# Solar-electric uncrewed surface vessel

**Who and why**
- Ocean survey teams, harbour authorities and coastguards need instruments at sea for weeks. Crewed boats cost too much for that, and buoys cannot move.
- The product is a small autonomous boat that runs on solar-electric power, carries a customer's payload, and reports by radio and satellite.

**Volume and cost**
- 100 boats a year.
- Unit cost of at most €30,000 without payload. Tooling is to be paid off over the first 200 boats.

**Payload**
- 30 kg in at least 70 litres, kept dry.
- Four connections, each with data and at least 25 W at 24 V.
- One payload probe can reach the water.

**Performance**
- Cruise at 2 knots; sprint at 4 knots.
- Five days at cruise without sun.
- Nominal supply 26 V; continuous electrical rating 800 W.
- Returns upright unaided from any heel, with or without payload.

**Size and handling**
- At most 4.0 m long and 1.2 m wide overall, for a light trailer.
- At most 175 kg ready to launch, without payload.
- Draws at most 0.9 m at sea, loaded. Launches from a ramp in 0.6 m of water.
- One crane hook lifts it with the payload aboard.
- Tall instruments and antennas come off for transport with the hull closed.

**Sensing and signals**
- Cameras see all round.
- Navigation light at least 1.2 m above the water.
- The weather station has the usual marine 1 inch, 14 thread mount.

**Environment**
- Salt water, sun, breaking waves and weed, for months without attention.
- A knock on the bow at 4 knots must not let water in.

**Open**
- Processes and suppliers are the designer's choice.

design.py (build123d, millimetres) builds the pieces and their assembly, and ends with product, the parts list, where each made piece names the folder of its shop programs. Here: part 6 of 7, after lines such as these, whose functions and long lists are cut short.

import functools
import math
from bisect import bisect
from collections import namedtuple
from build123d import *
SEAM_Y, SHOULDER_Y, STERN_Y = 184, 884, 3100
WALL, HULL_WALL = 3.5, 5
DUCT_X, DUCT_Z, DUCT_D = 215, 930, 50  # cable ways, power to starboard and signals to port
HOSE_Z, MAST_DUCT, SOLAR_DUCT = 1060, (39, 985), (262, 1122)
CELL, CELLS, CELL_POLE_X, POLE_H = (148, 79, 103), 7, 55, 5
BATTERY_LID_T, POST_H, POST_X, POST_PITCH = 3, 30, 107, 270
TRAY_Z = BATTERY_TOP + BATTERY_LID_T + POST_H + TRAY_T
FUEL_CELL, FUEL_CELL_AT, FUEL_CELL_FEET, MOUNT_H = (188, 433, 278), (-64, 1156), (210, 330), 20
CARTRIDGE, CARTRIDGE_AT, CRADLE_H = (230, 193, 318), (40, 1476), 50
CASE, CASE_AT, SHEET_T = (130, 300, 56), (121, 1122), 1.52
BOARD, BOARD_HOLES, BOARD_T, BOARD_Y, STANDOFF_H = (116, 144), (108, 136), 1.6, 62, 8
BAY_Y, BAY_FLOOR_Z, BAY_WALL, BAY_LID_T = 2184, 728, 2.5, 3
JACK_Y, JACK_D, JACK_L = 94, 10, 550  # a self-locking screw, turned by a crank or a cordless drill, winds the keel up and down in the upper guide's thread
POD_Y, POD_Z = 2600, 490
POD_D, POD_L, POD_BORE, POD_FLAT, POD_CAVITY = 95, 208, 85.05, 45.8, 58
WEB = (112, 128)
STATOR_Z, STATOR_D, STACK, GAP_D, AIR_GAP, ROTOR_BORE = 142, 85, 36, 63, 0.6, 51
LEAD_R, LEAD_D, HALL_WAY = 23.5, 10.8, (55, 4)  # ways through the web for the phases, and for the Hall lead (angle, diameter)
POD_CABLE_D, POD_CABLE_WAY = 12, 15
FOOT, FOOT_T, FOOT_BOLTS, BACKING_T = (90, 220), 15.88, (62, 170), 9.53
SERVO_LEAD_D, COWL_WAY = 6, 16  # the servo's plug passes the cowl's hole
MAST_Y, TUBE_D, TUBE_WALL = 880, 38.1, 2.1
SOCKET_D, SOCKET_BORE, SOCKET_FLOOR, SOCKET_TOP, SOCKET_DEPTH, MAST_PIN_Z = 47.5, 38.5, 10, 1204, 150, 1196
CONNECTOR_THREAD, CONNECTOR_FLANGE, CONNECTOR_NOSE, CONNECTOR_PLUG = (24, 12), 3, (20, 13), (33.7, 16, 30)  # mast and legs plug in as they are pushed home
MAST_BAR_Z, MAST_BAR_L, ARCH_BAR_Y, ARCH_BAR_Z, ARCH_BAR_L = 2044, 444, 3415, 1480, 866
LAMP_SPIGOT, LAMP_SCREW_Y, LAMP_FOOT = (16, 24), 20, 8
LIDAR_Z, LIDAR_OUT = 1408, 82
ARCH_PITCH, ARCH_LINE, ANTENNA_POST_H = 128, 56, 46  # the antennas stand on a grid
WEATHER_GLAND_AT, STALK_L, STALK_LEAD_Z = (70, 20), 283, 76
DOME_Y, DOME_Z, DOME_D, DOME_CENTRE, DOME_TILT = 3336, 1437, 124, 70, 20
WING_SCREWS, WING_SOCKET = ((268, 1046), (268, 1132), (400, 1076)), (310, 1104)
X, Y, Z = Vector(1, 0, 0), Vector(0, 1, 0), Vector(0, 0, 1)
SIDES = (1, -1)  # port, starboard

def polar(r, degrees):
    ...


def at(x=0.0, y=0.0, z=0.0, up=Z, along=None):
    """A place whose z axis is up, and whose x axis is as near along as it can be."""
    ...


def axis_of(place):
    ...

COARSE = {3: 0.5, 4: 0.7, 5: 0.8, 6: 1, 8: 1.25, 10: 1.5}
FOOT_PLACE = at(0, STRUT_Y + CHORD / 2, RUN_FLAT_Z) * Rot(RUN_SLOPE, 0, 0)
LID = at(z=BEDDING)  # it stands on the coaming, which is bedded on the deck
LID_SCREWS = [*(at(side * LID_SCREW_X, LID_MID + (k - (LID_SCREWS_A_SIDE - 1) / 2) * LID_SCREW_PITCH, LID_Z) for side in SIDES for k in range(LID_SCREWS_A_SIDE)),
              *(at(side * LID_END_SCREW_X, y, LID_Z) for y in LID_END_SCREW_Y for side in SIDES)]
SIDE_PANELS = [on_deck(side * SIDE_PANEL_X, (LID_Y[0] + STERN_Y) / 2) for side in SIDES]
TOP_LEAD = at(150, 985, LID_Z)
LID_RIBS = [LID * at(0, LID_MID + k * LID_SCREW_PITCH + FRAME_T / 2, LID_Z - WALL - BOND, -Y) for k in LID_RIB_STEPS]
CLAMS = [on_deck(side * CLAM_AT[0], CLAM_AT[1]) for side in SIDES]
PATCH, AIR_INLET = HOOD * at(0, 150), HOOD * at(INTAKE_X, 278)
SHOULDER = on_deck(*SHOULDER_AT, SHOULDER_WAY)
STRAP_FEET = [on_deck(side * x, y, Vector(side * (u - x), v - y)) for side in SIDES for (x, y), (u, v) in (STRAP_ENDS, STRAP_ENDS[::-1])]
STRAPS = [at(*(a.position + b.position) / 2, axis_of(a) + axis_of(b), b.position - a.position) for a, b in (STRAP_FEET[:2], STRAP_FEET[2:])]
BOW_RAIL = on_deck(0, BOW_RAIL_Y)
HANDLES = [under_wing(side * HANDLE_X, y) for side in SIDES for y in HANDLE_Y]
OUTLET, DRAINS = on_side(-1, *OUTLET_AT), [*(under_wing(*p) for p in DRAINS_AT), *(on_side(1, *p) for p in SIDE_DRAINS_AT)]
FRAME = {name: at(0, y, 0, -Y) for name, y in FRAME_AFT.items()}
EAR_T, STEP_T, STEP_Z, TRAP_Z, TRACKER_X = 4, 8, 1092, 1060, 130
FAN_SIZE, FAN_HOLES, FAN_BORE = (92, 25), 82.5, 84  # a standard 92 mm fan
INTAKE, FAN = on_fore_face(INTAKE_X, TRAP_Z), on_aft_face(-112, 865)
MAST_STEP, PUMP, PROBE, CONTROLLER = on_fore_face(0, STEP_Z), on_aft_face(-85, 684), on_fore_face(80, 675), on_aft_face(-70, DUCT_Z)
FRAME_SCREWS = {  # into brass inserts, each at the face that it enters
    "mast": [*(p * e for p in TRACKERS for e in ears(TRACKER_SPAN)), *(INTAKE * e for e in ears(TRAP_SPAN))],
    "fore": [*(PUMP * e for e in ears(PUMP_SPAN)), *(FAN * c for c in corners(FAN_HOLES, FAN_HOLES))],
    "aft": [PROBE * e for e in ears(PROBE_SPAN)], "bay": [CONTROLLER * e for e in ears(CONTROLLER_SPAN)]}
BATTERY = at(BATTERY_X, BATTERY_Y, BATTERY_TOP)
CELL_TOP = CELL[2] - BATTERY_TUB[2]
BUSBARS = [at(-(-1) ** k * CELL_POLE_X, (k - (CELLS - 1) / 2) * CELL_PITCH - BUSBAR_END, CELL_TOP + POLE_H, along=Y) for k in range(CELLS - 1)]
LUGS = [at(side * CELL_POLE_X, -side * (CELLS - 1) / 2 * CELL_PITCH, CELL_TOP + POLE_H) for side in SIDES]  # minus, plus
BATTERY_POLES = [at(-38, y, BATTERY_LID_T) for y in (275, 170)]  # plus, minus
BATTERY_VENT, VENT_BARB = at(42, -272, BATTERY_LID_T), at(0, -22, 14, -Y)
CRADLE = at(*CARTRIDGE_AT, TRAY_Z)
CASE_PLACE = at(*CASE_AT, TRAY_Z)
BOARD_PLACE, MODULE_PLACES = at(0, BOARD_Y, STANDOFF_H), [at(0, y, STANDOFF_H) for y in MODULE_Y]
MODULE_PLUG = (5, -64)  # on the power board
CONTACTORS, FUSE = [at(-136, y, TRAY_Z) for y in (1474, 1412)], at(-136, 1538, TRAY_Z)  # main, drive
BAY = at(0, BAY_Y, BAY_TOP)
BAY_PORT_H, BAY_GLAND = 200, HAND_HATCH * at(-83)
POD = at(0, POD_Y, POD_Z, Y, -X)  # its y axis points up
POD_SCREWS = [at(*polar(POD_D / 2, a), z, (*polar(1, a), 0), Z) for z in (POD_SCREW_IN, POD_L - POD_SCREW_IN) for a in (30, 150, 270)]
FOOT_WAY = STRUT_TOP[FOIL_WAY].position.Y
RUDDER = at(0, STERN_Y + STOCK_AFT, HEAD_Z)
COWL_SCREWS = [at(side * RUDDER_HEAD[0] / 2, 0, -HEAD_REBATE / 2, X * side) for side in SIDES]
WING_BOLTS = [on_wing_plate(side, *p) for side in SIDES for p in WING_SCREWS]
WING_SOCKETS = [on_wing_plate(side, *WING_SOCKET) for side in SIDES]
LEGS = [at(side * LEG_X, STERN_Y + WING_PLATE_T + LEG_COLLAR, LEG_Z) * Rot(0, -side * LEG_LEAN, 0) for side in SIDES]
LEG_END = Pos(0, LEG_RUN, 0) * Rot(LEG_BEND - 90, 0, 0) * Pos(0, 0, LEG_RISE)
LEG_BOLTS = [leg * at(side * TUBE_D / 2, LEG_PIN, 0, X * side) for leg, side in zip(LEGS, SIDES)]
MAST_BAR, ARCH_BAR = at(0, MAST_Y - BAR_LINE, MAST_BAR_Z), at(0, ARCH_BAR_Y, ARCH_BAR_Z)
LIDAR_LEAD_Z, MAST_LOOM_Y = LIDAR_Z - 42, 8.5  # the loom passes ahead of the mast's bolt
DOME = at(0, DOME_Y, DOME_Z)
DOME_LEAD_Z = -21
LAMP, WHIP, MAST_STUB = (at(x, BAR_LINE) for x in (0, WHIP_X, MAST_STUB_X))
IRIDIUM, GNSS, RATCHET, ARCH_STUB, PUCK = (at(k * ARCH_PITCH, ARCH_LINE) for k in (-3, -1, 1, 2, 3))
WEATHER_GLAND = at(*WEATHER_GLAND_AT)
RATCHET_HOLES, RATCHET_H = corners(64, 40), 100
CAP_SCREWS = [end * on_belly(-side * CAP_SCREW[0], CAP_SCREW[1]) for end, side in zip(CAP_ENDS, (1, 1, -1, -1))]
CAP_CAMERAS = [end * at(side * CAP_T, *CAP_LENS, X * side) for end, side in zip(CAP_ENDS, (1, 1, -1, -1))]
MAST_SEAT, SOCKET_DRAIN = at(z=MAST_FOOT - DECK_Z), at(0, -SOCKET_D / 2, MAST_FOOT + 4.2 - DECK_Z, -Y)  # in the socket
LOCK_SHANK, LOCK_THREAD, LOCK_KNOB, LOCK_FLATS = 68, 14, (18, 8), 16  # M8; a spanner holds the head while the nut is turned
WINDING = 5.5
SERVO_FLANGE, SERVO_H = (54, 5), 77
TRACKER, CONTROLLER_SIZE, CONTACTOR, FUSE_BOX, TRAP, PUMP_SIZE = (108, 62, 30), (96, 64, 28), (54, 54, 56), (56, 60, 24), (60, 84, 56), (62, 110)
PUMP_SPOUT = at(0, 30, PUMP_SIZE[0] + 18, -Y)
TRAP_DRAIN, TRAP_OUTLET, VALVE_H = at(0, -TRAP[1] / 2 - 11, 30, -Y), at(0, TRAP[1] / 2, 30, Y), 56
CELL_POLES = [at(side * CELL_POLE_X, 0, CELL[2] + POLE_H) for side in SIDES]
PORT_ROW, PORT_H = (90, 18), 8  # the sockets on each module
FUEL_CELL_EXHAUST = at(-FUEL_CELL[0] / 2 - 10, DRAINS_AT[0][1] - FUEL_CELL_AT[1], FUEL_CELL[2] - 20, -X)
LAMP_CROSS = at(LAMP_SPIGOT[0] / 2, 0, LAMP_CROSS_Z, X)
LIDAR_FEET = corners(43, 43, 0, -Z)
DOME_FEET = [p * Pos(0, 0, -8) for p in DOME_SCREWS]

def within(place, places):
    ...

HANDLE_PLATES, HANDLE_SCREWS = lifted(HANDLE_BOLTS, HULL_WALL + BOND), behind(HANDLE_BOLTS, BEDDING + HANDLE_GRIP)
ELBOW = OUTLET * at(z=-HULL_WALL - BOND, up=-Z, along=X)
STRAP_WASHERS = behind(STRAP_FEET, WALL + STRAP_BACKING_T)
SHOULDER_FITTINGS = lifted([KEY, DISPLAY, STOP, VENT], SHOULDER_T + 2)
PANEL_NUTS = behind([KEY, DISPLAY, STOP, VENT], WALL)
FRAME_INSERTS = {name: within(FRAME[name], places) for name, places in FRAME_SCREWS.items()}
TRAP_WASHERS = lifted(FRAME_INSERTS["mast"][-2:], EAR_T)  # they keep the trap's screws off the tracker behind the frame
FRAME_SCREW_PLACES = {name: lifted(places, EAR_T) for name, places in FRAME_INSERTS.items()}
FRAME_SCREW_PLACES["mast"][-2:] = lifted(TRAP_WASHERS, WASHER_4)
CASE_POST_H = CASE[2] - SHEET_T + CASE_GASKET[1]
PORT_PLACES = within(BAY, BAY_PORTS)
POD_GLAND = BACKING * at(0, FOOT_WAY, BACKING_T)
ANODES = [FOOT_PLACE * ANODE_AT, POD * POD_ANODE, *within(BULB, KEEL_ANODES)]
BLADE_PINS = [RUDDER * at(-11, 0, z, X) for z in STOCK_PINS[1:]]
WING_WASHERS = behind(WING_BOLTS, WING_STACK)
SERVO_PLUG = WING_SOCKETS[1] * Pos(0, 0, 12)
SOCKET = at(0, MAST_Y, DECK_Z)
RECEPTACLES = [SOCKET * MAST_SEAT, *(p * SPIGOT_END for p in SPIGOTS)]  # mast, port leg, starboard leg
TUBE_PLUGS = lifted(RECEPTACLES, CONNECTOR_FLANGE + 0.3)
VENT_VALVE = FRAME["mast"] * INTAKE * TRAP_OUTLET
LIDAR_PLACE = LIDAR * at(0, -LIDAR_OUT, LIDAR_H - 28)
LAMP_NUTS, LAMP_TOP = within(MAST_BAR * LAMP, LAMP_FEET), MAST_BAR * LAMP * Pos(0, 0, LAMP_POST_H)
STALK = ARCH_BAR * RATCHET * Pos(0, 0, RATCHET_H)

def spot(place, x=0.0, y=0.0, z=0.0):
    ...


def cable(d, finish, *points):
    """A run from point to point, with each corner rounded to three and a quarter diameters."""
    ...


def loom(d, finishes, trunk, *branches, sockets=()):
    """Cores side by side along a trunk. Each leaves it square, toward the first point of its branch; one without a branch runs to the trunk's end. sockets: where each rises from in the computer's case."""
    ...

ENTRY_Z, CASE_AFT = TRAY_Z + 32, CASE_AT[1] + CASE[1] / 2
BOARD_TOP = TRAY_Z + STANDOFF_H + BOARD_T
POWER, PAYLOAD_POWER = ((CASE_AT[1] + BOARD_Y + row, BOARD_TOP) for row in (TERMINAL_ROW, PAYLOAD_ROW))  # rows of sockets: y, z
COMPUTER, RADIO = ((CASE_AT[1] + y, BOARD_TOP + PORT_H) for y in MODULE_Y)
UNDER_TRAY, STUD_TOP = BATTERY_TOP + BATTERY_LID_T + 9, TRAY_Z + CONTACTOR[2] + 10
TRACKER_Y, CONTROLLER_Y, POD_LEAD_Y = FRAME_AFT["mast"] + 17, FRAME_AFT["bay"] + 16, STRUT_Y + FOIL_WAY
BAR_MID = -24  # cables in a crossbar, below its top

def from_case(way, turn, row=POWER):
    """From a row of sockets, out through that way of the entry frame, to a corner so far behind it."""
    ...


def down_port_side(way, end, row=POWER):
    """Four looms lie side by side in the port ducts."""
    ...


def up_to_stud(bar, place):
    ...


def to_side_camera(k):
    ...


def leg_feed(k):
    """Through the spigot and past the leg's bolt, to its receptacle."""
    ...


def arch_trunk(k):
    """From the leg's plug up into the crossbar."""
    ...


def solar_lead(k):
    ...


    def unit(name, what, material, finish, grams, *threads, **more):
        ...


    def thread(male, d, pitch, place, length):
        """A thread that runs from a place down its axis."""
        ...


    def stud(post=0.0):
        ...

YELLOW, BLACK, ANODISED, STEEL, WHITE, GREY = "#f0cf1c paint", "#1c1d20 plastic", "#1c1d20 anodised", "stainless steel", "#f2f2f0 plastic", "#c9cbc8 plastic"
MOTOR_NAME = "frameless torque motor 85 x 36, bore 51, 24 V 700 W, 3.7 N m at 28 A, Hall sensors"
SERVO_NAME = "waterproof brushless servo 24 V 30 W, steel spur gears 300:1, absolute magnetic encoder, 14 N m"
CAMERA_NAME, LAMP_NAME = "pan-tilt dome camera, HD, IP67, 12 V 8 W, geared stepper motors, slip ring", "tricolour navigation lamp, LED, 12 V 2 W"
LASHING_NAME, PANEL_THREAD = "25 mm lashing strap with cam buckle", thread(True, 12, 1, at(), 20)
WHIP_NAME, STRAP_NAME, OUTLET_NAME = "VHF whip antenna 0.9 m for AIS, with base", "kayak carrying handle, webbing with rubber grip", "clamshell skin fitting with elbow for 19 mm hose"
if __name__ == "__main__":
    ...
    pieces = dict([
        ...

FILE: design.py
        unit("Solar tracker", "buck-boost MPPT solar charger, 29 V 8 A", "aluminium", "aluminium", 240),
        unit("Water trap", "float-valve water trap for 19 mm hose, with drain for 8 mm bore hose", "PA6", WHITE, 120, thread(False, 12, 1.5, TRAP_OUTLET, 12)),
        unit("Vent valve", "solenoid air valve M12 x 1.5, bore 8, shut without power, IP67, 24 V 2 W", "PA6", BLACK, 110, thread(True, 12, 1.5, at(), 10)),
        unit("Bilge pump", "automatic bilge pump 24 V 30 W with level switch and non-return valve, 19 mm hose", "ABS", "#c8281e plastic", 300),
        unit("Leak probe", "leak sensor 5 V", "ABS", BLACK, 15),
        unit("Motor controller", "potted brushless motor controller 24 V 60 A, Hall inputs, CAN", "aluminium", "aluminium", 300),
        unit("Cell", "prismatic lithium-ion cell 3.7 V 155 Ah", "aluminium", "#2456b8 plastic", 2650, *(thread(False, 6, 1, p, 10) for p in CELL_POLES)),
        unit("Battery manager", "battery protection and balancing board, 7 cells, 80 A, with thermistor and 100 A fuse", "FR4", "green", 140),
        unit("Battery pole", "insulated feed-through terminal 100 A", "brass", "brass", 35),
        unit("Tray post", "male-female hexagon standoff M6 x 30 + 14", "stainless steel", STEEL, 20, thread(True, 6, 1, at(), 14), thread(False, 6, 1, at(z=POST_H), 15)),
        unit("Case post", "male-female hexagon standoff M4 x 56.5 + 8", "aluminium", "aluminium", 7, thread(True, 4, 0.7, at(), 8), thread(False, 4, 0.7, at(z=CASE_POST_H), 10)),
        unit("Rubber mount", "rubber buffer mount 20 x 20 M6, stud 18 mm and tapped hole", "rubber", "black rubber", 20, thread(True, 6, 1, at(), 18), thread(False, 6, 1, at(z=MOUNT_H), 7)),
        unit("Fuel cell", "direct methanol fuel cell 24 V 75 W", "ABS", "#5b6066 plastic", 6500),
        unit("Methanol cartridge", "methanol cartridge 10 litres, 11 kWh", "HDPE", "#e9e6da plastic", 8400),
        unit("Cartridge strap", LASHING_NAME, "webbing", "black fabric", 35, flexible=True), unit("Strap buckle", LASHING_NAME, "zinc", "zinc", 45),
        unit("Lock nut", "flange nut M8 with nylon insert", "stainless steel", STEEL, 9, thread(False, 8, 1.25, at(z=11), 11)),
        unit("Cable lug", "crimped cable lug 10 mm2, M6, 80 A", "copper", "tin", 7),
        unit("Contactor", "sealed DC contactor 100 A, coil 24 V 2 W", "PA6", BLACK, 200),
        unit("Fuse box", "covered fuse box, five ways: 80 A main, 40 A charging, 20 A power board, 3 A key, 3 A pump", "PA6", BLACK, 120),
        unit("Cable entry", "split cable entry frame for leads with plugs, 7 ways, IP66", "rubber", "black rubber", 20),
        unit("Computer module", "computer module with inertial unit, compass, 12-port Ethernet switch, five RS-485 ports and CAN, coated, 12 V 10 W", "FR4", "green", 130),
        unit("Radio module", "AIS transponder, GNSS, Wi-Fi, cellular and satellite modem board with Ethernet, coated, 12 V 6 W", "FR4", "green", 70),
        *(unit(name, "sealed M12 socket, 8 pins, keyed, 30 V 2 A", "brass", "nickel", 24, thread(True, 16, 1.5, at(), 14), thread(False, 12, 1, at(z=12), 9)) for name in ("Payload port", "Stern socket")),
        unit("Servo plug", "sealed M12 plug, 8 pins, keyed, 30 V 2 A", "TPU", BLACK, 14, thread(True, 12, 1, at(), 8)),
        unit("Bay rivet nut", "blind rivet nut M5, flat head, sheet 0.5-3", "aluminium", "aluminium", 0.7, thread(False, 5, 0.8, at(z=-6.5), 5.5)),
        unit("Hood rivet nut", "blind rivet nut M5, flat head, closed end, sheet 3-5.5", "aluminium", "aluminium", 1.2, thread(False, 5, 0.8, at(z=-6.5), 10.5)),
        *(unit(name, "blind rivet nut M4, flush head", "aluminium", "aluminium", 0.4, thread(False, 4, 0.7, at(), 10)) for name in ("Ratchet rivet nut", "Lamp rivet nut")),
        unit("Stud rivet nut", "blind rivet nut M12 x 1, flush head", "aluminium", "aluminium", 4, thread(False, 12, 1, at(), 16)),
        unit("Motor stator", MOTOR_NAME, "laminated silicon steel", "steel", 550), unit("Motor windings", MOTOR_NAME, "copper, potted", "copper", 135),
        unit("Motor Hall board", MOTOR_NAME, "glass-epoxy board", "green", 4), unit("Motor rotor", MOTOR_NAME, "steel ring with neodymium magnets", "nickel", 283),
        unit("Shaft seal", "rotary shaft seal 12 x 22 x 7, type A, nbr, stainless spring", "rubber", "black rubber", 4.1),
        unit("Cable penetrator", "potted cable penetrator M16 x 1.5 for a 12 mm cable, with its O-ring", "aluminium", "aluminium", 8, thread(True, 16, 1.5, at(), 12)),
        unit("Anode", "zinc button anode 28 mm", "zinc", "zinc", 38),
        unit("Servo case", SERVO_NAME, "aluminium", ANODISED, 430), unit("Servo output", SERVO_NAME, "stainless steel", STEEL, 20),
        unit("Side camera", "sealed HD camera module 12 mm, 5 V 1 W", "aluminium", ANODISED, 8),
        unit("Lamp base", LAMP_NAME, "aluminium", ANODISED, 90, thread(False, 4, 0.7, LAMP_CROSS, 10)), unit("Lamp lens", LAMP_NAME, "PC", "#2f9a8c plastic", 25), unit("Lamp top", LAMP_NAME, "aluminium", ANODISED, 20),
        unit("Whip base", WHIP_NAME, "PA6", BLACK, 60, stud()), unit("Whip", WHIP_NAME, "stainless steel", STEEL, 150),
        unit("Cellular antenna", "cellular stub antenna, M12 stud", "ASA", BLACK, 70, stud()), unit("Wi-Fi antenna", "Wi-Fi puck antenna, M12 stud", "ASA", BLACK, 50, stud()),
        unit("Iridium antenna", "Iridium helical antenna, M12 stud", "ASA", WHITE, 130, stud(ANTENNA_POST_H)), unit("GNSS antenna", "GNSS patch antenna, M12 stud", "ASA", WHITE, 110, stud(ANTENNA_POST_H)),
        unit("Lidar", "2D lidar 40 m, IP65, 5 V 2 W", "PC", BLACK, 105, *(thread(False, 3, 0.5, p, 8) for p in LIDAR_FEET)),
        unit("Lead seal", "low cable seal M12 x 1", "PA6", BLACK, 1.5, thread(True, 12, 1, at(), 6)),
        unit("Ratchet mount", "four-way nylon antenna mount, 1 inch 14 thread", "PA6", WHITE, 190, thread(True, 25.4, 1.814, at(z=RATCHET_H + 20), 20)),
        unit("Weather stalk", "carbon antenna extension 283 mm, 1 inch 14 threads", "carbon laminate", BLACK, 120, thread(False, 25.4, 1.814, at(up=-Z), 22), thread(True, 25.4, 1.814, at(z=STALK_L + 18), 18)),
        unit("Weather station", "ultrasonic weather station with compass, 12 V 1 W", "ASA", WHITE, 300, thread(False, 25.4, 1.814, at(up=-Z), 20)),
        unit("Camera base", CAMERA_NAME, "aluminium", "#f2f2f0 paint", 380, *(thread(False, 4, 0.7, p, 10) for p in DOME_FEET)), unit("Camera dome", CAMERA_NAME, "PC", "clear", 35),
        unit("Camera yoke", CAMERA_NAME, "PC", BLACK, 90), unit("Camera head", CAMERA_NAME, "PC", BLACK, 95),
    ])

    def copies(name, first, last=None):
        """The first so many copies, or those from first to last."""
        return [f"{name}-{k}" for k in (range(first, last + 1) if last else range(1, first + 1))]

    def joined(how, base, *others):
        return [[other, base, how] for other in others]

    def paired(how, these, those):
        return [[a, b, how] for a, b in zip(these, those)]

    def put(names, way=None, travel=60):
        names = [names] if isinstance(names, str) else list(names)
        return {"put": names} if way is None else {"put": names, "from": list(way), "travel": travel}

    def along(name, places, travel=40, first=1, way=1):
        """Each copy comes in along the axis of its place; those that share a direction share a step."""
        steps = {}
        for k, place in enumerate(places, first):
            steps.setdefault(tuple(round(v * way, 4) for v in axis_of(place)), []).append(f"{name}-{k}")
        return [put(names, direction, travel) for direction, names in steps.items()]

    def group(name, *steps):
        return {"group": name, "steps": [s for step in steps for s in (step if isinstance(step, list) else [step])]}

    FRAMES = ["Mast frame-1", "Fore trunk frame-1", "Aft trunk frame-1", "Bay frame-1"]
    TANK, STRINGER_PAIR = ["Tank wall-1", "Fore tank end-1", "Aft tank end-1"], copies("Pod stringer", 2)
    TUBES = ["Mast tube-1", *copies("Arch leg", 2)]
    TANK_BEADS, STRAP_BACKINGS = copies("Tank end adhesive", 2), ["Port strap backing-1", "Starboard strap backing-1"]
    # Screws and fittings that pass through hull, deck or transom are bedded in sealant, and screws without a lock nut have threadlocker; stainless bolts through aluminium have isolating paste; none is listed
    joins = [
        *joined("glue", "Hull-1", "Transom-1", "Stem plate-1", "Flange gasket-1", "Pod backing-1", *FRAMES, *STRINGER_PAIR, *TANK, *copies("Handle plate", 8)),  # methacrylate adhesive
        *joined("glue", "Sheer adhesive-1", "Hull-1", "Deck-1"), *joined("glue", "Shelf adhesive-1", "Hull-1", "Battery shelf-1"), *joined("glue", "Floor adhesive-1", "Hull-1", "Bay floor-1"),
        *paired("glue", TANK_BEADS, TANK[1:]),
        *joined("glue", "Deck-1", *STRAP_BACKINGS, *TANK_BEADS, "Transom-1", "Stem plate-1", *FRAMES, *TANK, *copies("Mast rib", 2), *copies("Side solar panel", 2), *copies("Cable clam", 2),
                "Coaming-1", "Satellite antenna-1", "Shoulder panel-1", "Mast socket-1"), *joined("glue", "Coaming-1", "Lid gasket-1", *copies("Lid stop", len(LID_SCREWS))),
        *joined("glue", "Tank wall-1", *TANK[1:], *FRAMES[1:]),
        *(join for stringer_copy in STRINGER_PAIR for join in joined("glue", stringer_copy, "Bay frame-1", "Transom-1", "Pod backing-1")),
        *joined("glue", "Battery shelf-1", *FRAMES[:2]), *joined("glue", "Keel trunk-1", *FRAMES[1:3]), *joined("glue", "Bay floor-1", *FRAMES[2:]),
        *joined("weld", "Keel trunk-1", "Trunk flange-1"), *joined("glue", "Trunk flange-1", "Flange gasket-1"),  # a TIG fillet all round, on top of the flange only
        *joined("glue", "Stem plate-1", "Bow cap-1"), *joined("glue", "Mast step-1", "Mast socket-1"),
        *joined("glue", "Lid-1", "Top solar panel-1", "Lid connector-1", *copies("Lid rib", len(LID_RIBS)), *copies("Lid knob", 2)),
        *joined("glue", "Payload bay-1", "Bay gasket-1", "Hatch ring-1"), *joined("glue", "Computer cover-1", "Case gasket-1"),
        *joined("glue", "Mast frame-1", *copies("Mast rib", 2)),
        *joined("weld", "Bow rail-1", *copies("Rail foot", 2)), *joined("weld", "Keel head-1", "Lifting loop-1"), *joined("weld", "Keel screw head-1", "Keel screw-1"),  # TIG
        *joined("press", "Keel screw head-1", "Crank pin-1"), *paired("tie", copies("Payload strap", 2), copies("Lashing rail", 2)),
        *joined("press", "Battery shelf-1", *copies("Shelf insert", 6)), *joined("press", "Bay floor-1", *copies("Floor insert", 6)),  # all brass inserts are knurled and melted in
        *joined("press", "Coaming-1", *copies("Coaming insert", len(LID_SCREWS))), *joined("press", "Keel guide-1", *copies("Guide insert", 4)),
        *paired("press", copies("Frame insert", 18), [frame for frame, places in zip(FRAMES, FRAME_SCREWS.values()) for _ in places]),
        *joined("glue", "Battery case-1", *copies("Cell", CELLS), "Battery lid-1"), *joined("glue", "Cell-5", "Battery manager-1"), *joined("glue", "Battery lid-1", *copies("Battery pole", 2)),  # a sealed pack, changed whole; its poles are potted
        *(join for stack in ([*copies("Cell", CELLS), "End plate-1"], ["End plate-2", *copies("Cell", CELLS)]) for join in paired("glue", copies("Cell pad", CELLS + 1), stack)),  # the pads are self-adhesive
        *joined("tie", "End plate-1", *copies("Cell band", 2)),
        *joined("tie", "Methanol cartridge-1", "Cartridge strap-1"),  # threaded through the cradle and drawn tight in its cam buckle
        *joined("press", "Computer case-1", *copies("Board standoff", 12), "Cable entry-1"),  # the standoffs clinch, and the entry plate's rubber lip catches behind the wall
        *joined("crimp", "Payload bay-1", *copies("Bay rivet nut", 8)),
        *joined("crimp", "Deck-1", *copies("Hood rivet nut", 6)), *joined("crimp", "Mast crossbar-1", *copies("Stud rivet nut", 2), *copies("Lamp rivet nut", 2)),  # rivet nuts are drawn without the collar that setting folds
        *joined("crimp", "Arch crossbar-1", *copies("Stud rivet nut", 3, 7), *copies("Ratchet rivet nut", 4)),
        *joined("glue", "Pod housing-1", "Motor stator-1"), *joined("glue", "Rotor hub-1", "Motor rotor-1"),
        *joined("press", "Pod housing-1", "Bearing outer ring-1"), *joined("press", "Pod tail-1", "Bearing outer ring-2", *copies("Shaft seal", 2)),
        *joined("press", "Propeller shaft-1", *copies("Bearing inner ring", 2), "Hub pin-1", "Drive pin-1"),  # rings k5 and solid pins m6, drawn at the nominal size
        *joined("press", "Rudder head-1", *copies("Rudder bush", 2)), *joined("press", "Rudder stock-1", "Stop pin-1", *copies("Blade pin", 2)),
        *joined("glue", "Rudder stock-1", "Rudder blade-1"),  # bedded in epoxy, and pinned
        *paired("glue", copies("Tube plug", 3), TUBES), *paired("press", copies("Tube boot", 3), TUBES),  # each plug is bonded while it is mated and its tube bolted, which clocks it
        *joined("glue", "Mast tube-1", "Mast collar-1"), *joined("clamp", "Mast tube-1", "Lidar bracket-1"),
        *paired("glue", copies("Arch leg", 2), ["Port leg head-1", "Starboard leg head-1"]), *paired("glue", copies("Side camera", 4), copies("Port cap", 2) + copies("Starboard cap", 2)),
    ]

    STATOR, CAMERA = ["Motor stator-1", "Motor windings-1", "Motor Hall board-1"], ["Camera base-1", "Camera dome-1", "Camera yoke-1", "Camera head-1"]
    UPRIGHT, RUN = axis_of(BOW_RAIL), axis_of(FOOT_PLACE)
    order = [
        group("mast frame", put("Mast frame-1"), along("Frame insert", FRAME_INSERTS["mast"]), put(["Mast step-1", *copies("Mast rib", 2), "Water trap-1"], -Y), put("Vent valve-1", Z, 20), put(copies("Solar tracker", 3), Y),
              along("Trap washer", TRAP_WASHERS), along("Frame screw", FRAME_SCREW_PLACES["mast"]), put(copies("Step bolt", 2), -Y), put(copies("Step washer", 2), Y), put(copies("Step nut", 2), Y)),
        *(group(f"{name} frame", put(frame), put(copies("Frame insert", *screws), way), put(parts, way), put(copies("Frame screw", *screws), way))
          for name, frame, parts, screws, way in zip(("fore", "aft", "bay"), FRAMES[1:], (["Bilge pump-1", "Fan-1"], "Leak probe-1", "Motor controller-1"), ((9, 14), (15, 16), (17, 18)), (Y, -Y, Y))),
        group("skeleton", put("Keel trunk-1"), put("Trunk flange-1", -Z), put("@fore frame", -Y, 120), put("@aft frame", Y, 120), put("Battery shelf-1", -Y), put("@mast frame", -Y), put("Bay floor-1", Y), put("@bay frame", Y),
              put(copies("Shelf insert", 6), Z), put(copies("Floor insert", 6), -Z)),
        put("Hull-1"), put("Sensor port-1", -Z, 70), put("Sensor port nut-1", Z, 70), put("Flange gasket-1", Z, 500), put("@skeleton", Z, 600), {"put": ["Shelf adhesive-1", "Floor adhesive-1"], "in_place": "poured"},
        put("Pod backing-1", Z, 400), {"put": STRINGER_PAIR, "path": [[0, 0, 50], [0, 50, 0], [0, 0, 350]]}, put("Pod gland-1", RUN),
        *along("Handle plate", HANDLE_PLATES, 20),
        put("Bilge outlet-1", axis_of(OUTLET)), put("Outlet elbow-1", -axis_of(OUTLET), 30), *along("Exhaust outlet", DRAINS), *along("Exhaust nut", DRAINS, 30, way=-1), put(TANK[0], Z, 200), put(TANK[1:], Z, 200),

        group("bow rail", put("Bow rail-1"), put(copies("Rail foot", 2), -UPRIGHT)),
        group("deck", put("Deck-1"), put(copies("Hood rivet nut", 6), UPRIGHT), put("Air inlet-1", UPRIGHT), put("Inlet nut-1", -UPRIGHT), put("@bow rail", UPRIGHT), put("Rail backing-1", -UPRIGHT), put(copies("Rail nut", 2), -UPRIGHT),
              *(put([*copies("Strap end", 2 * k + 1, 2 * k + 2), f"Carrying strap-{k + 1}"], axis_of(p)) for k, p in enumerate(STRAPS)),
              *(put(name, -axis_of(p), 20) for name, p in zip(STRAP_BACKINGS, STRAPS)), along("Strap screw", STRAP_FEET), along("Strap washer", STRAP_WASHERS, 20), along("Strap nut", STRAP_WASHERS, 20), put("Shoulder panel-1", axis_of(SHOULDER)),
              *(put(f"{name}-1", axis_of(p)) for name, p in zip(("Key switch", "Status display", "Stop button", "Pressure vent"), SHOULDER_FITTINGS)),
              along("Key nut", PANEL_NUTS[:1]), along("Panel nut", PANEL_NUTS[1:])),
        put("@deck", Z, 200), {"put": ["Sheer adhesive-1"], "in_place": "poured"}, {"put": TANK_BEADS, "in_place": "poured"},  # laid before the deck is lowered onto its pads, and tooled from outside
        group("socket", put("Mast socket-1"), put("Tube receptacle-1", Z, 170)), put("@socket", Z, 210), put("Socket drain-1", -Y, 20),
        put("Stem plate-1", -Y), put("Bow cap-1", -Y),
        group("transom", put("Transom-1"), put(copies("Wing plate", 2), Y), along("Wing bolt", WING_BOLTS), along("Wing washer", WING_WASHERS), along("Wing bolt nut", WING_WASHERS),
              put(copies("Leg spigot", 2), Y), put(copies("Spigot nut", 2), -Y), put(copies("Leg gland", 2), -Y), put(copies("Stern socket", 2) + copies("Tube receptacle", 2, 3), Y)),
        put("@transom", Y, 80), *along("Handle", HANDLES), *along("Handle screw", HANDLE_SCREWS, 80),

        put("Guide gasket-1", Z), put("Keel guide-1", Z), put(copies("Guide insert", 4), Z), put(copies("Guide screw", 7, 8), Z), put(copies("Lock cheek", 2), Z), put(copies("Cheek screw", 4), Z), put("Lower keel guide-1", -Z), put(copies("Guide screw", 6), -Z),
        put("Anode-5", -Z), put("Trunk anode screw-1", -Z), group("keel screw", put("Keel screw head-1"), put("Keel screw-1", -Z), put("Thrust washer-1", Z)), put("@keel screw", Z, JACK_L + 20),
        group("keel", put("Keel fin-1"), put("Ballast bulb-1", -Z), put(copies("Bulb bolt", 2), -Z, 120), put(copies("Anode", 3, 4), Z), put(copies("Anode screw", 3, 4), Z)), put("@keel", -Z, 650),
        group("keel head", put("Keel head-1"), put("Lifting loop-1", Z)), put("@keel head", Z), put(copies("Keel head screw", 2), Z), put("Crank pin-1", X, 30), put("Keel lock pin-1", X, 90), put("Lock nut-1", -X, 20),

        group("rotor", put("Propeller shaft-1"), put("Rotor hub-1", -Y, 80), put("Hub pin-1", -X), put("Motor rotor-1", -Y, 80)),
        group("tail", put("Pod tail-1"), put(["Bearing inner ring-2", "Bearing outer ring-2"], -Y), put("Pod O-ring-2", -Y)),  # a tube through the empty seal bore presses its inner ring on the shaft
        group("nose", put("Pod nose-1"), put("Pod O-ring-1", Y)),
        group("pod", put("Pod housing-1"), put(["Bearing inner ring-1", "Bearing outer ring-1"], Y, 100), put(STATOR, Y, 90), put("Cable penetrator-1", Z), put("@rotor", Y, 100), put("@tail", Y, 160), put("@nose", -Y),
              put("Shaft seal-1", Y, 90), put("Shaft seal-2", Y, 90), along("Pod screw", within(POD, POD_SCREWS)), put(["Fore tie rod-1", "Aft tie rod-1"], Z), put("Pod strut-1", Z, 190), put("Pod foot-1", Z), put(copies("Tie nut", 2), Z), put("Foot O-ring-1", RUN),
              along("Anode", ANODES[:2], 30), along("Anode screw", ANODES[:2], 30), put("Skeg-1", -Z), put(copies("Skeg sleeve", 2), -Z, 110), put(copies("Skeg screw", 2), -Z, 110), put("Drive pin-1", -X), put("Propeller-1", Y, 70), put("Propeller washer-1", Y), put("Propeller nut-1", Y)),
        put("@pod", -RUN), put(copies("Bolt seal", 4), RUN), put(copies("Pod bolt", 4), RUN),

        group("stock", put("Rudder stock-1"), put("Rudder coupling-1", Z), put("Stop pin-1", Y)),
        group("rudder", put("Rudder head-1"), put("Rudder bush-1", Z), put("Rudder bush-2", -Z), put("@stock", Z, 350), put("Rudder blade-1", -Z, 220), along("Blade pin", BLADE_PINS),
              put(["Servo case-1", "Servo output-1"], Z), put(copies("Servo screw", 4), Z, 100), put("Rudder cowl-1", Z, 110), put("Servo grommet-1", Z, 20), along("Cowl screw", within(RUDDER, COWL_SCREWS))),
        put("@rudder", Y), put("Rudder backing-1", -Y), put(copies("Rudder bolt", 4), -Y), put("Servo plug-1", Y),

        group("battery lid", put("Battery lid-1"), put([*copies("Battery pole", 2), "Relief valve-1"], Z), put("Panel nut-4", -Z)),
        group("stack", put("End plate-2"), *(put(name, Y) for pair in zip(copies("Cell pad", CELLS + 1), [*copies("Cell", CELLS), "End plate-1"]) for name in pair), {"put": copies("Cell band", 2), "in_place": "wound"}),
        group("battery", put("Battery case-1"), put("@stack", Z, 140), put(copies("Busbar", CELLS - 1) + copies("Cable lug", 2), Z), put(copies("Busbar screw", 2 * CELLS), Z), put("Battery manager-1", Z), put("@battery lid", Z)),
        put("@battery", Z, 560), put(copies("Tray post", 6), Z),
        group("case", put("Computer case-1"), put(copies("Board standoff", 12), -Z), put("Cable entry-1", Y), put(["Power board-1", "Computer module-1", "Radio module-1"], Z), put(copies("Board screw", 12), Z)),
        group("tray", put("Equipment tray-1"), put([*copies("Rubber mount", 4), "Tray grommet-1"], Z), put(copies("Mount nut", 4), -Z)),
        put("@tray", Z, 400), put(copies("Tray screw", 6), Z), put([*copies("Contactor", 2), "Fuse box-1", "Cartridge cradle-1"], Z, 400), put(copies("Gear screw", 6) + copies("Cradle screw", 4), Z),
        put("@case", Z, 400), put(copies("Case post", 4), Z), group("cover", put("Computer cover-1"), put("Case gasket-1", -Z)), put("@cover", Z), put(copies("Cover screw", 4), Z),
        {"put": ["Fuel cell-1"], "path": [[0, 0, 55], [0, 30, 0], [0, 0, 330]]}, put(copies("Fuel cell screw", 4), Z), put("Methanol cartridge-1", Z, 400), {"put": ["Cartridge strap-1"], "in_place": "threaded"}, put("Strap buckle-1", Z, 120),
        group("bay", put("Payload bay-1"), put(copies("Bay rivet nut", 8), Z), along("Payload port", PORT_PLACES), put(["Bay gland-1", "Bay gasket-1"], Z, 400), put(["Hatch ring-1", "Hatch cover-1"], Z, 400), along("Port nut", [*PORT_PLACES, BAY * BAY_GLAND], way=-1)),
        put("@bay", Z, 500), put(copies("Lashing rail", 2), Z, 400), put(copies("Bay washer", 6), Z), put(copies("Bay floor screw", 6), Z),
        {"put": copies("Payload strap", 2), "in_place": "threaded"}, put(copies("Payload buckle", 2), Z, 400), put("Bay lid-1", Z), put(copies("Bay lid screw", 8), Z),

        *along("Side solar panel", SIDE_PANELS), *along("Cable clam", CLAMS), put("Satellite antenna-1", UPRIGHT), put(copies("Hood spacer", 6), UPRIGHT), put("Antenna hood-1", UPRIGHT, 30), put(copies("Hood screw", 6), UPRIGHT, 30),
        group("lid", put("Lid-1"), put(["Top solar panel-1", *copies("Lid knob", 2)], Z), put([*copies("Lid rib", len(LID_RIBS)), "Lid connector-1"], -Z)),
        put("Coaming-1", Z, 120), put(copies("Coaming insert", len(LID_SCREWS)), Z), put(["Lid gasket-1", "Trunk gasket-1"], Z, 120), put(copies("Lid stop", len(LID_SCREWS)) + copies("Trunk stop", 4), Z), put("@lid", Z, 120),
        *(put(copies(f"Lid {name}", len(LID_SCREWS)) + copies(f"Trunk {name}", 4), Z) for name in ("washer", "screw")),

        *(group(f"cap {k + 1}", put(name), put(f"Side camera-{k + 1}", axis_of(CAP_CAMERAS[k]))) for k, name in enumerate(copies("Port cap", 2) + copies("Starboard cap", 2))),
        group("lidar", put("Lidar bracket-1"), put("Lidar-1", Z), put(copies("Lidar screw", 4), -Z)),
        group("masthead", put("Mast crossbar-1"), put(copies("Stud rivet nut", 2) + copies("Lamp rivet nut", 2), Z), put("Mast collar-1", -Z), put(copies("Collar screw", 4), -Z),
              put("Lamp post-1", Z), put(copies("Lamp post screw", 2), Z, 90), put(["Lamp base-1", "Lamp lens-1", "Lamp top-1"], Z, 90), put("Lamp screw-1", X, 30),
              put(["Whip base-1", "Whip-1"], Z), put("Cellular antenna-1", Z), put("@cap 1", X), put("@cap 3", -X), put(["Cap screw-1", "Cap screw-3"], axis_of(CAP_SCREWS[0]))),
        group("mast", put("Mast tube-1"), put("@lidar", -Z, 420), put("Grommet-1", -Y, 20), put(copies("Clamp screw", 2), X), put(copies("Clamp nut", 2), -X), put("@masthead", Z), put("Tube boot-1", -Z, 180), put("Tube plug-1", -Z)),
        put("@mast", Z, 170), put("Mast bolt-1", X, 70), put("Mast nut-1", -X, 20),
        group("dome", put("Dome bracket-1"), put(CAMERA, -Z), put(copies("Dome screw", 3), Z)),
        group("arch", put("Arch crossbar-1"), put(copies("Stud rivet nut", 3, 7) + copies("Ratchet rivet nut", 4), Z), put("@dome", -Z), put(copies("Collar screw", 11, 12), -Z, 25),
              put([*copies("Antenna post", 2), "Cellular antenna-2", "Wi-Fi antenna-1", "Lead seal-1"], Z), put(["Iridium antenna-1", "GNSS antenna-1"], Z, 70),
              put("Ratchet mount-1", Z), put(copies("Ratchet screw", 4), Z, 20), put("Weather stalk-1", Z), put("Weather station-1", Z),
              put("@cap 2", X), put("@cap 4", -X), put(["Cap screw-2", "Cap screw-4"], axis_of(CAP_SCREWS[1])),
              put(["Port leg head-1", "Starboard leg head-1"], -Z), put(copies("Collar screw", 5, 10), -Z, 25), *(put(name, -axis_of(p * LEG_END), 50) for name, p in zip(TUBES[1:], LEGS)),
              put(copies("Tube plug", 2, 3), -Y, 110), put(copies("Tube boot", 2, 3), -Y, 20)),
        # The arch is wired on the bench, and tried on the keyed spigots while the glue of its legs and plugs is wet. Like the mast, it plugs in with the hull closed
        put("@arch", Y, 90), *along("Leg bolt", LEG_BOLTS, 60), *along("Leg nut", LEG_BOLTS, 20, way=-1),
    ]

    RED, DARK, SIGNAL, HOSE = "red rubber", "black rubber", "grey rubber", "white rubber"
    TWIN, MAIN, DRIVE = (RED, DARK), CONTACTORS[0].position, CONTACTORS[1].position
    KEY_FUSE, BOARD_FUSE, CHARGE_FUSE, MAIN_FUSE = (spot(FUSE, 0, y, FUSE_BOX[2]) for y in (-22, -8, 6, 20))
    PUMP_FUSE = KEY_FUSE - X * 22
    PLUS, MINUS = (spot(BATTERY * p, z=9) for p in BATTERY_POLES)
    SERVO_TOP = spot(RUDDER, z=SERVO_H)
    TRAP_IN, EXHAUST, BATTERY_BARB = FRAME["mast"] * INTAKE, at(*FUEL_CELL_AT, TRAY_Z + MOUNT_H) * FUEL_CELL_EXHAUST, (BATTERY * BATTERY_VENT * VENT_BARB).position
    WEATHER, FUEL_CELL_SIDE, BILGE_PUMP = ARCH_BAR * WEATHER_GLAND, FUEL_CELL_AT[0] + FUEL_CELL[0] / 2, FRAME["fore"] * PUMP
    PUMP_OUTLET, SOCKET_BARB, PAYLOAD_LOOM_X = BILGE_PUMP * PUMP_SPOUT, SOCKET * SOCKET_DRAIN, down_port_side(3, BAY_Y)[-1][0]
    OUTBOARD, INBOARD = (TRACKER_X + side * TRACKER[0] / 2 for side in SIDES)  # the trackers' ends

    # Rails
    #   battery, 21 to 29.4 V: 7 cells, protection board with its own fuse, 80 A main fuse, on 10 mm2. Charged by three trackers (8 A each) and the fuel cell (3 A) through a 40 A fuse, on 4 mm2
    #   switched, 24 V, 60 A: main contactor. Its coil runs from the 3 A key fuse through J2, J3 and the key to the power board's ground, and so to battery minus. Feeds the power board through a 20 A fuse, on 2.5 mm2
    #   drive, 24 V, 40 A: drive contactor, on 10 mm2. Its coil runs through the stop button and the watchdog's transistor, so either cuts the motor
    #   servo, 24 V, 3 A: a transistor on the power board, which is on only while the stop button is closed. The watchdog reads the button, and tells the computer
    #   12 V, 3 A for computer and radios (1.4 A); deck 12 V, 3 A for satellite antenna, dome camera, lamp and weather station (1.8 A); 5 V, 3 A for side cameras, lidar and display (1.3 A): three converters on the power board,
    #     each behind a fuse of its own. The watchdog can switch each off, so it restarts a silent computer, and sheds load. Each lead that leaves the case for the deck has a resettable fuse
    #   watchdog, 5 V, 10 mA: a regulator and a fuse of its own, and nothing else on it but the leak probe, through 4.7 kilohms
    # Loads
    #   pod motor, 28 A, 38 A peak, capped by the computer at 540 W in lasting use, and its Hall sensors: motor controller, by one round jacketed cable of 3 x 6 mm2 and five signal cores; the controller's CAN by the aft loom
    #   rudder servo and its encoder, 24 V 2 A: power board J6, by the aft loom, the starboard stern socket and the servo's own lead
    #   bilge pump, 24 V 1.3 A: its own 3 A fuse ahead of the main contactor, so its level switch works with the key off. Leak probe, a high-water alarm: watchdog input, by the aft loom
    #   drive contactor's coil and the fan: transistors on the power board, by the supply loom
    #   vent valve, 24 V 0.1 A: a transistor on the power board, by the foredeck loom. It is open only while the fuel cell runs and the boat is upright; the trap's float shuts the same way against a sea on deck
    #   key, stop button, display, the satellite antenna's switched supply, and the CAN of trackers and fuel cell: power board J3, by the foredeck loom, which also carries that antenna's coax from the radio module
    #   five cameras (the dome with its pan and tilt) and the lidar by Ethernet, the weather station by RS-485, and the lamp: the computer module's ports, which pass on six fused feeds from J5, by the mast and arch looms
    #   whip, cellular, Wi-Fi, Iridium and GNSS antennas: coax from the radio module, in the same looms. The radio module is on the computer's Ethernet switch
    #   computer and radio modules, with their 12 V, CAN, the servo's pulse and the watchdog's serial line: power board J5, by the module loom
    #   four payload ports: Ethernet (4 pins) and RS-485 (2) from the computer module; 24 V, 1.25 A (2), each switched and fused at 2 A, from power board J4, which the module's payload sockets pass on
    # Heat: the fuel cell runs when there is no sun. The fan drives its 225 W aft through the hull, whose 1.7 m2 of wet and 5 m2 of dry skin pass about 35 W/K, so the air inside stays within 9 K of the sea
    # Each lead ends in a lug or a keyed plug, and is tied at every frame. Those on the legs' receptacles are 6 mm across, and pass their glands one by one with the slit insert out.
    # Lugs but the battery's, plugs and ties are left out, and a signal lead's cores are drawn as one
    cables = [
        cable(7, RED, spot(BATTERY * LUGS[1], 0, 21, 4.5), spot(BATTERY * BATTERY_POLES[0], y=-3, z=-11)),
        cable(7, DARK, spot(BATTERY * LUGS[0], 0, 21, 4.5), spot(BATTERY * LUGS[0], 0, 34, 4.5), spot(BATTERY, 22, -150, -10), spot(BATTERY, 22, -52, -17)),
        cable(7, DARK, spot(BATTERY, -10, 137, -17), spot(BATTERY, -22, 152, -8), spot(BATTERY * BATTERY_POLES[1], 3, -2, -11)),
        cable(7, RED, PLUS - X * 10 + Y * 4, (-107, 1562, UNDER_TRAY), (-204, 1562, UNDER_TRAY), (-204, 1562, 885), MAIN_FUSE + Vector(-16, 0, 40), MAIN_FUSE - X * 16),
        cable(7, RED, MAIN_FUSE + X * 14, (MAIN.X + 14, MAIN_FUSE.Y, STUD_TOP + 28), (MAIN.X + 14, MAIN.Y, STUD_TOP + 28), (MAIN.X + 14, MAIN.Y, STUD_TOP)),
        cable(7, RED, *((MAIN.X - 14, y, STUD_TOP + h) for y, h in ((MAIN.Y, 0), (MAIN.Y, 28), (DRIVE.Y, 28), (DRIVE.Y, 0)))),
        cable(7, RED, (DRIVE.X + 14, DRIVE.Y, STUD_TOP), (DRIVE.X + 14, DRIVE.Y, DUCT_Z + 13), (-DUCT_X, 1470, DUCT_Z + 13), (-DUCT_X, CONTROLLER_Y, DUCT_Z + 13), (-118, CONTROLLER_Y, DUCT_Z + 13)),
        cable(7, DARK, MINUS - X * 11, (-DUCT_X, MINUS.Y, UNDER_TRAY), (-DUCT_X, MINUS.Y, DUCT_Z - 13), (-DUCT_X, CONTROLLER_Y, DUCT_Z - 13), (-118, CONTROLLER_Y, DUCT_Z - 13)),
        cable(3.2, RED, (MAIN.X - 14, MAIN.Y + 4, STUD_TOP - 4), (MAIN.X - 4, BOARD_FUSE.Y, STUD_TOP - 4), BOARD_FUSE - X * 4),
        cable(2, RED, KEY_FUSE + X * 6, KEY_FUSE + Vector(6, 0, 16), (MAIN.X + 6, MAIN.Y + CONTACTOR[1] / 2 - 0.7, KEY_FUSE.Z + 16)),
        # balancing leads
        *(cable(1.2, SIGNAL, spot(BATTERY, math.copysign(45, p.X), p.Y, p.Z + 1), spot(BATTERY, math.copysign(30, p.X), min(max(p.Y, -55), 135), CELL_TOP + 1)) for p in (*(spot(bar, 26) for bar in BUSBARS), LUGS[1].position)),
        # pod cable: gland and penetrator close on its round jacket, which ends inside the pod; there the phases and the Hall lead part
        cable(POD_CABLE_D, DARK, (-70, CONTROLLER_Y, DUCT_Z - 32), (-70, CONTROLLER_Y, 866), spot(POD_GLAND, z=70), spot(FOOT_PLACE, y=FOOT_WAY, z=-FOOT_T), (0, POD_LEAD_Y, POD_Z + POD_CAVITY / 2)),
        *loom(4, ("blue rubber", "yellow rubber", "green rubber"), [(0, POD_LEAD_Y, POD_Z + POD_CAVITY / 2), (0, POD_LEAD_Y + 4, POD_Z + 4), spot(POD, 0, LEAD_R, WEB[0] - 6), spot(POD, 0, LEAD_R, WEB[1] + 4),
                                                                    spot(POD, 0, 33, STATOR_Z - WINDING)], [], [], []),
        cable(2.5, SIGNAL, (-4, POD_LEAD_Y, POD_Z + POD_CAVITY / 2), (-4, POD_LEAD_Y, POD_Z + 14), *(spot(POD, *polar(r, HALL_WAY[0]), z) for r, z in ((LEAD_R, WEB[0] - 14), (LEAD_R, WEB[1] + 3), (33, STATOR_Z - WINDING - 1.2)))),
        # supply loom: plus, minus, the main coil's return, the drive coil and the fan
        *loom(3.4, (RED, DARK, SIGNAL, SIGNAL, SIGNAL), [*from_case(0, 46), (82, CASE_AFT + 46, UNDER_TRAY + 4), (50, 1350, UNDER_TRAY + 4), (-198, 1372, UNDER_TRAY + 4), (-198, 1372, DUCT_Z), (-198, 1660, DUCT_Z)],
              [BOARD_FUSE + Vector(-20, 0, 30), BOARD_FUSE - X * 20], [MINUS - Y * 50, MINUS - Y * 11],
              *([(-198, p.Y, TRAY_Z + 40), (p.X - CONTACTOR[0] / 2, p.Y, TRAY_Z + 40)] for p in (MAIN, DRIVE)), [spot(FRAME["fore"] * FAN, 0, -FAN_SIZE[0] / 2 + 1, 16)]),
        # bilge pump
        *(cable(2.5, finish, *(spot(BILGE_PUMP, 0, y, 37 + aside) for y in (-PUMP_SIZE[1] / 2, -110)), (-206, 1640, DUCT_Z - aside), *way) for finish, aside, way in (
            (RED, -6, [(-206, PUMP_FUSE.Y, DUCT_Z + 6), PUMP_FUSE + Z * 24, PUMP_FUSE]),
            (DARK, 6, [(-206, MINUS.Y + 30, DUCT_Z - 6), (-206, MINUS.Y + 30, UNDER_TRAY + 3), MINUS + Vector(0, 30, 3), MINUS + Vector(0, 11, 3)]))),
        # charging: panels to trackers, trackers and fuel cell in a chain, and from there to the battery
        *loom(3, TWIN, [*solar_lead(0), (OUTBOARD, TRACKER_Y - 4, SOLAR_DUCT[1])], [], []),
        *loom(3, TWIN, [*solar_lead(1), (42, TRACKER_Y - 4, SOLAR_DUCT[1]), (42, TRACKER_Y - 4, 1050), (INBOARD, TRACKER_Y - 4, 1050)], [], []),
        *loom(3, TWIN, [spot(LID * TOP_LEAD), spot(LID * TOP_LEAD, z=-WALL)], [], []),
        *loom(3, TWIN, [spot(LID * TOP_LEAD, 0, y, z) for y, z in ((0, -WALL - 18), (0, -84), (145, -124), (145, -229))] + [(TOP_LEAD.position.X, TRACKER_Y + 13, 975)], [], []),  # with slack to lift the lid
        *(core for z in (1095, 1020) for core in loom(3.6, TWIN, [(OUTBOARD + x, TRACKER_Y, z - drop) for x, drop in ((0, 0), (28, 0), (28, 45), (0, 45))], [], [])),
        *loom(3.6, TWIN, [(FUEL_CELL_SIDE, 1000, 945), (90, 1000, 945), (90, TRACKER_Y + 13, 945)], [], []),
        *loom(3.6, TWIN, [(120, TRACKER_Y + 13, 945), (120, 1010, 945), (120, 1080, 900), (112, 1342, 900), (112, 1342, UNDER_TRAY), (-80, 1400, UNDER_TRAY), (-80, 1492, UNDER_TRAY)],
              [(-194, 1488, UNDER_TRAY + 10), (-194, CHARGE_FUSE.Y, 870), CHARGE_FUSE + Vector(4, 0, 24), CHARGE_FUSE + X * 4], [MINUS + Vector(-8, 8, 0)]),
        # module loom, the payloads' power, and the radio module's Ethernet lead
        *loom(2.5, TWIN, [(CASE_AT[0] + x, y, z) for x, y, z in ((0, *PAYLOAD_POWER), (-7, PAYLOAD_POWER[0], BOARD_TOP + 38), (-7, COMPUTER[0], BOARD_TOP + 38), (-7, *COMPUTER))], [], []),
        *loom(2.5, (SIGNAL,), [spot(CASE_PLACE * BOARD_PLACE, *MODULE_PLUG, h) for h in (BOARD_T, 34)] + [spot(CASE_PLACE * MODULE_PLACES[1], MODULE_PLUG[0], 0, h) for h in (34, BOARD_T + PORT_H)],
              [spot(CASE_PLACE * MODULE_PLACES[0], MODULE_PLUG[0] + 1.3, 0, BOARD_T + PORT_H)], []),
        cable(3, "blue rubber", *((CASE_AT[0] - 39, y, z + h) for (y, z), h in ((COMPUTER, 0), (COMPUTER, 16), (RADIO, 16), (RADIO, 0)))),
        # foredeck loom
        *loom(3, (SIGNAL,), [*from_case(1, 58), (95, CASE_AFT + 58, 979), (48, 1250, 979), (48, 1010, 979), (MAST_DUCT[0], 970, 979), (MAST_DUCT[0], 860, 979), (76, 800, 1030), (0, 560, 1040)],
              [(FUEL_CELL_SIDE, 1040, 979)], [(100, 1030, 1035), (100, TRACKER_Y + 13, 1035)], *([spot(PATCH, x, 0, -50), spot(PATCH, x)] for x in (-2, 2)),
              *([spot(p, z=-tail - 22), spot(p, z=-tail)] for p, tail in zip(SHOULDER_FITTINGS, (30, 24, 24))), [spot(VENT_VALVE, -36, -70, 40), spot(VENT_VALVE, 0, -36, 40), spot(VENT_VALVE, 0, -14, 40)],
              sockets=[POWER] * 3 + [RADIO] + [POWER] * 4),
        # mast loom, to its receptacle and on from its plug
        *loom(3, (DARK,), [*from_case(2, 28), (108, CASE_AFT + 28, 991), (60, 1230, 991), (60, 1020, 991), (MAST_DUCT[0], 970, 991), (MAST_DUCT[0], MAST_Y + 14, 991), (0, MAST_Y, 991),
                           spot(RECEPTACLES[0], z=-CONNECTOR_THREAD[1])], *[[]] * 6, sockets=[RADIO, COMPUTER, COMPUTER, COMPUTER, RADIO, COMPUTER]),
        *loom(3, (DARK,), [spot(TUBE_PLUGS[0], z=CONNECTOR_PLUG[2]), *((0, MAST_Y - aside, MAST_PIN_Z + z) for aside, z in ((0, -90), (MAST_LOOM_Y, -40), (MAST_LOOM_Y, 50), (0, 110))), (0, MAST_Y, MAST_BAR_Z - 8)],
              up_to_stud(MAST_BAR, MAST_STUB), to_side_camera(0), [spot(LAMP_TOP, z=-LAMP_SPIGOT[1])], to_side_camera(2), up_to_stud(MAST_BAR, WHIP),
              [(0, MAST_Y - 4, LIDAR_LEAD_Z), (0, MAST_Y + 16 - LIDAR_OUT, LIDAR_LEAD_Z), spot(LIDAR_PLACE, y=16)]),
        # payload loom, with an untied bight that lets the tub come out, and aft loom
        *loom(3.6, (SIGNAL,), [*down_port_side(3, 1830, COMPUTER), *((PAYLOAD_LOOM_X, y, z) for y, z in ((1880, DUCT_Z - 80), (2420, DUCT_Z - 80), (2420, DUCT_Z), (1900, DUCT_Z)))], *([spot(p, z=-14)] for p in PORT_PLACES)),
        *loom(4, (SIGNAL,), down_port_side(4, 2700), [(80, 1760, 860), spot(FRAME["aft"] * PROBE, 0, 70, 6), spot(FRAME["aft"] * PROBE, 0, 30, 6)], [(-22, CONTROLLER_Y, DUCT_Z + 13)],
              [(-WING_SOCKET[0], 2640, WING_SOCKET[1]), spot(WING_SOCKETS[1], z=-14)]),
        cable(SERVO_LEAD_D, DARK, spot(SERVO_PLUG, z=30), spot(SERVO_PLUG, z=58), (-150, STERN_Y + 66, 1140), (-40, SERVO_TOP.Y, 1120), SERVO_TOP + Z * 70, SERVO_TOP),
        # arch looms, to the legs' receptacles and on from their plugs
        *(core for k in range(2) for core in loom(3, (DARK,), leg_feed(k), *[[]] * 4, sockets=[COMPUTER, RADIO] * 2)),
        *loom(3, (DARK,), arch_trunk(0), to_side_camera(1), up_to_stud(ARCH_BAR, ARCH_STUB), [spot(WEATHER, z=BAR_MID), spot(WEATHER, z=-6)], up_to_stud(ARCH_BAR, PUCK)),
        *loom(3, (DARK,), arch_trunk(1), to_side_camera(3), up_to_stud(ARCH_BAR, GNSS), [spot(ARCH_BAR, 0, 30, DOME_LEAD_Z), spot(DOME, z=ARCH_BAR_Z + DOME_LEAD_Z - DOME_Z), DOME.position], up_to_stud(ARCH_BAR, IRIDIUM)),
        cable(4.5, DARK, spot(WEATHER, z=-6), spot(WEATHER, z=16), spot(STALK, -16, -58, -40), spot(STALK, 0, -46, 30), spot(STALK, z=STALK_LEAD_Z + 10), spot(STALK, z=STALK_L + 20)),
        # hoses: bilge water; intake air; the drains of its trap and of the mast's socket, and the exhaust, which all fall overboard; the battery's vent; fuel.
        # Each is pushed over its barb and held by a worm clip, and drawn ending at the barb's tip
        cable(24, HOSE, spot(PUMP_OUTLET, z=50), spot(PUMP_OUTLET, z=140), (-DUCT_X, 1700, HOSE_Z), (-DUCT_X, 870, HOSE_Z), spot(ELBOW, 0, 174, 32), spot(ELBOW, 0, 44, 32)),
        cable(24, HOSE, spot(AIR_INLET, z=-45), spot(AIR_INLET, z=-116), spot(TRAP_IN, z=TRAP[2] + 16)),
        cable(12, HOSE, spot(TRAP_IN * TRAP_DRAIN), spot(DRAINS[2], z=-95), spot(DRAINS[2], z=-28)),
        cable(12, HOSE, spot(SOCKET_BARB, z=18), spot(SOCKET_BARB, z=62), spot(DRAINS[3], z=-110), spot(DRAINS[3], z=-28)),
        cable(12, HOSE, spot(EXHAUST), spot(DRAINS[0], z=-84), spot(DRAINS[0], z=-28)),
        cable(12, HOSE, BATTERY_BARB, (BATTERY_BARB.X, 820, BATTERY_BARB.Z), (140, 815, 830), (160, 805, 1085), spot(DRAINS[1], z=-80), spot(DRAINS[1], z=-28)),
        cable(6, HOSE, spot(CRADLE, 0, -50, SHEET_T + CARTRIDGE[2] - 10), spot(CRADLE, 0, -50, CARTRIDGE[2] + 20), (0, 1330, TRAY_Z + CARTRIDGE[2] + 20), (0, 1330, TRAY_Z + MOUNT_H + FUEL_CELL[2])),
    ]

    PIN_OUT, NUT_OFF, JACK_RATIO = LOCK_SHANK + LOCK_THREAD, 11 * 360, COARSE[JACK_D] / 360
    UNLOCKED = {"lock nut": NUT_OFF, "lock pin": PIN_OUT}

    product = {
        "name": "Lightfish solar uncrewed surface vessel",
        "yearly": 100,
        "balances": True,  # it floats; ballast and righting tank bring it upright from any heel. Ashore it stands on its dolly
        "pieces": pieces,
        "bodies": {
            "hull": ["Hull-1"],
            "keel": ["Keel fin-1", "Ballast bulb-1", "Keel head-1", "Lifting loop-1", *copies("Bulb bolt", 2), *copies("Keel head screw", 2), *copies("Anode", 3, 4), *copies("Anode screw", 3, 4)],
            "keel screw": ["Keel screw-1", "Keel screw head-1", "Thrust washer-1", "Crank pin-1"],
            "lock pin": ["Keel lock pin-1"],
            "lock nut": ["Lock nut-1"],
            "propeller": ["Propeller shaft-1", "Rotor hub-1", "Motor rotor-1", "Propeller-1", "Propeller washer-1", "Propeller nut-1", "Hub pin-1", "Drive pin-1", *copies("Bearing inner ring", 2)],
            "rudder": ["Rudder stock-1", "Rudder coupling-1", "Stop pin-1", "Rudder blade-1", "Servo output-1", *copies("Blade pin", 2)],
            "camera yoke": ["Camera yoke-1"],
            "camera head": ["Camera head-1"]},
        "joins": joins,
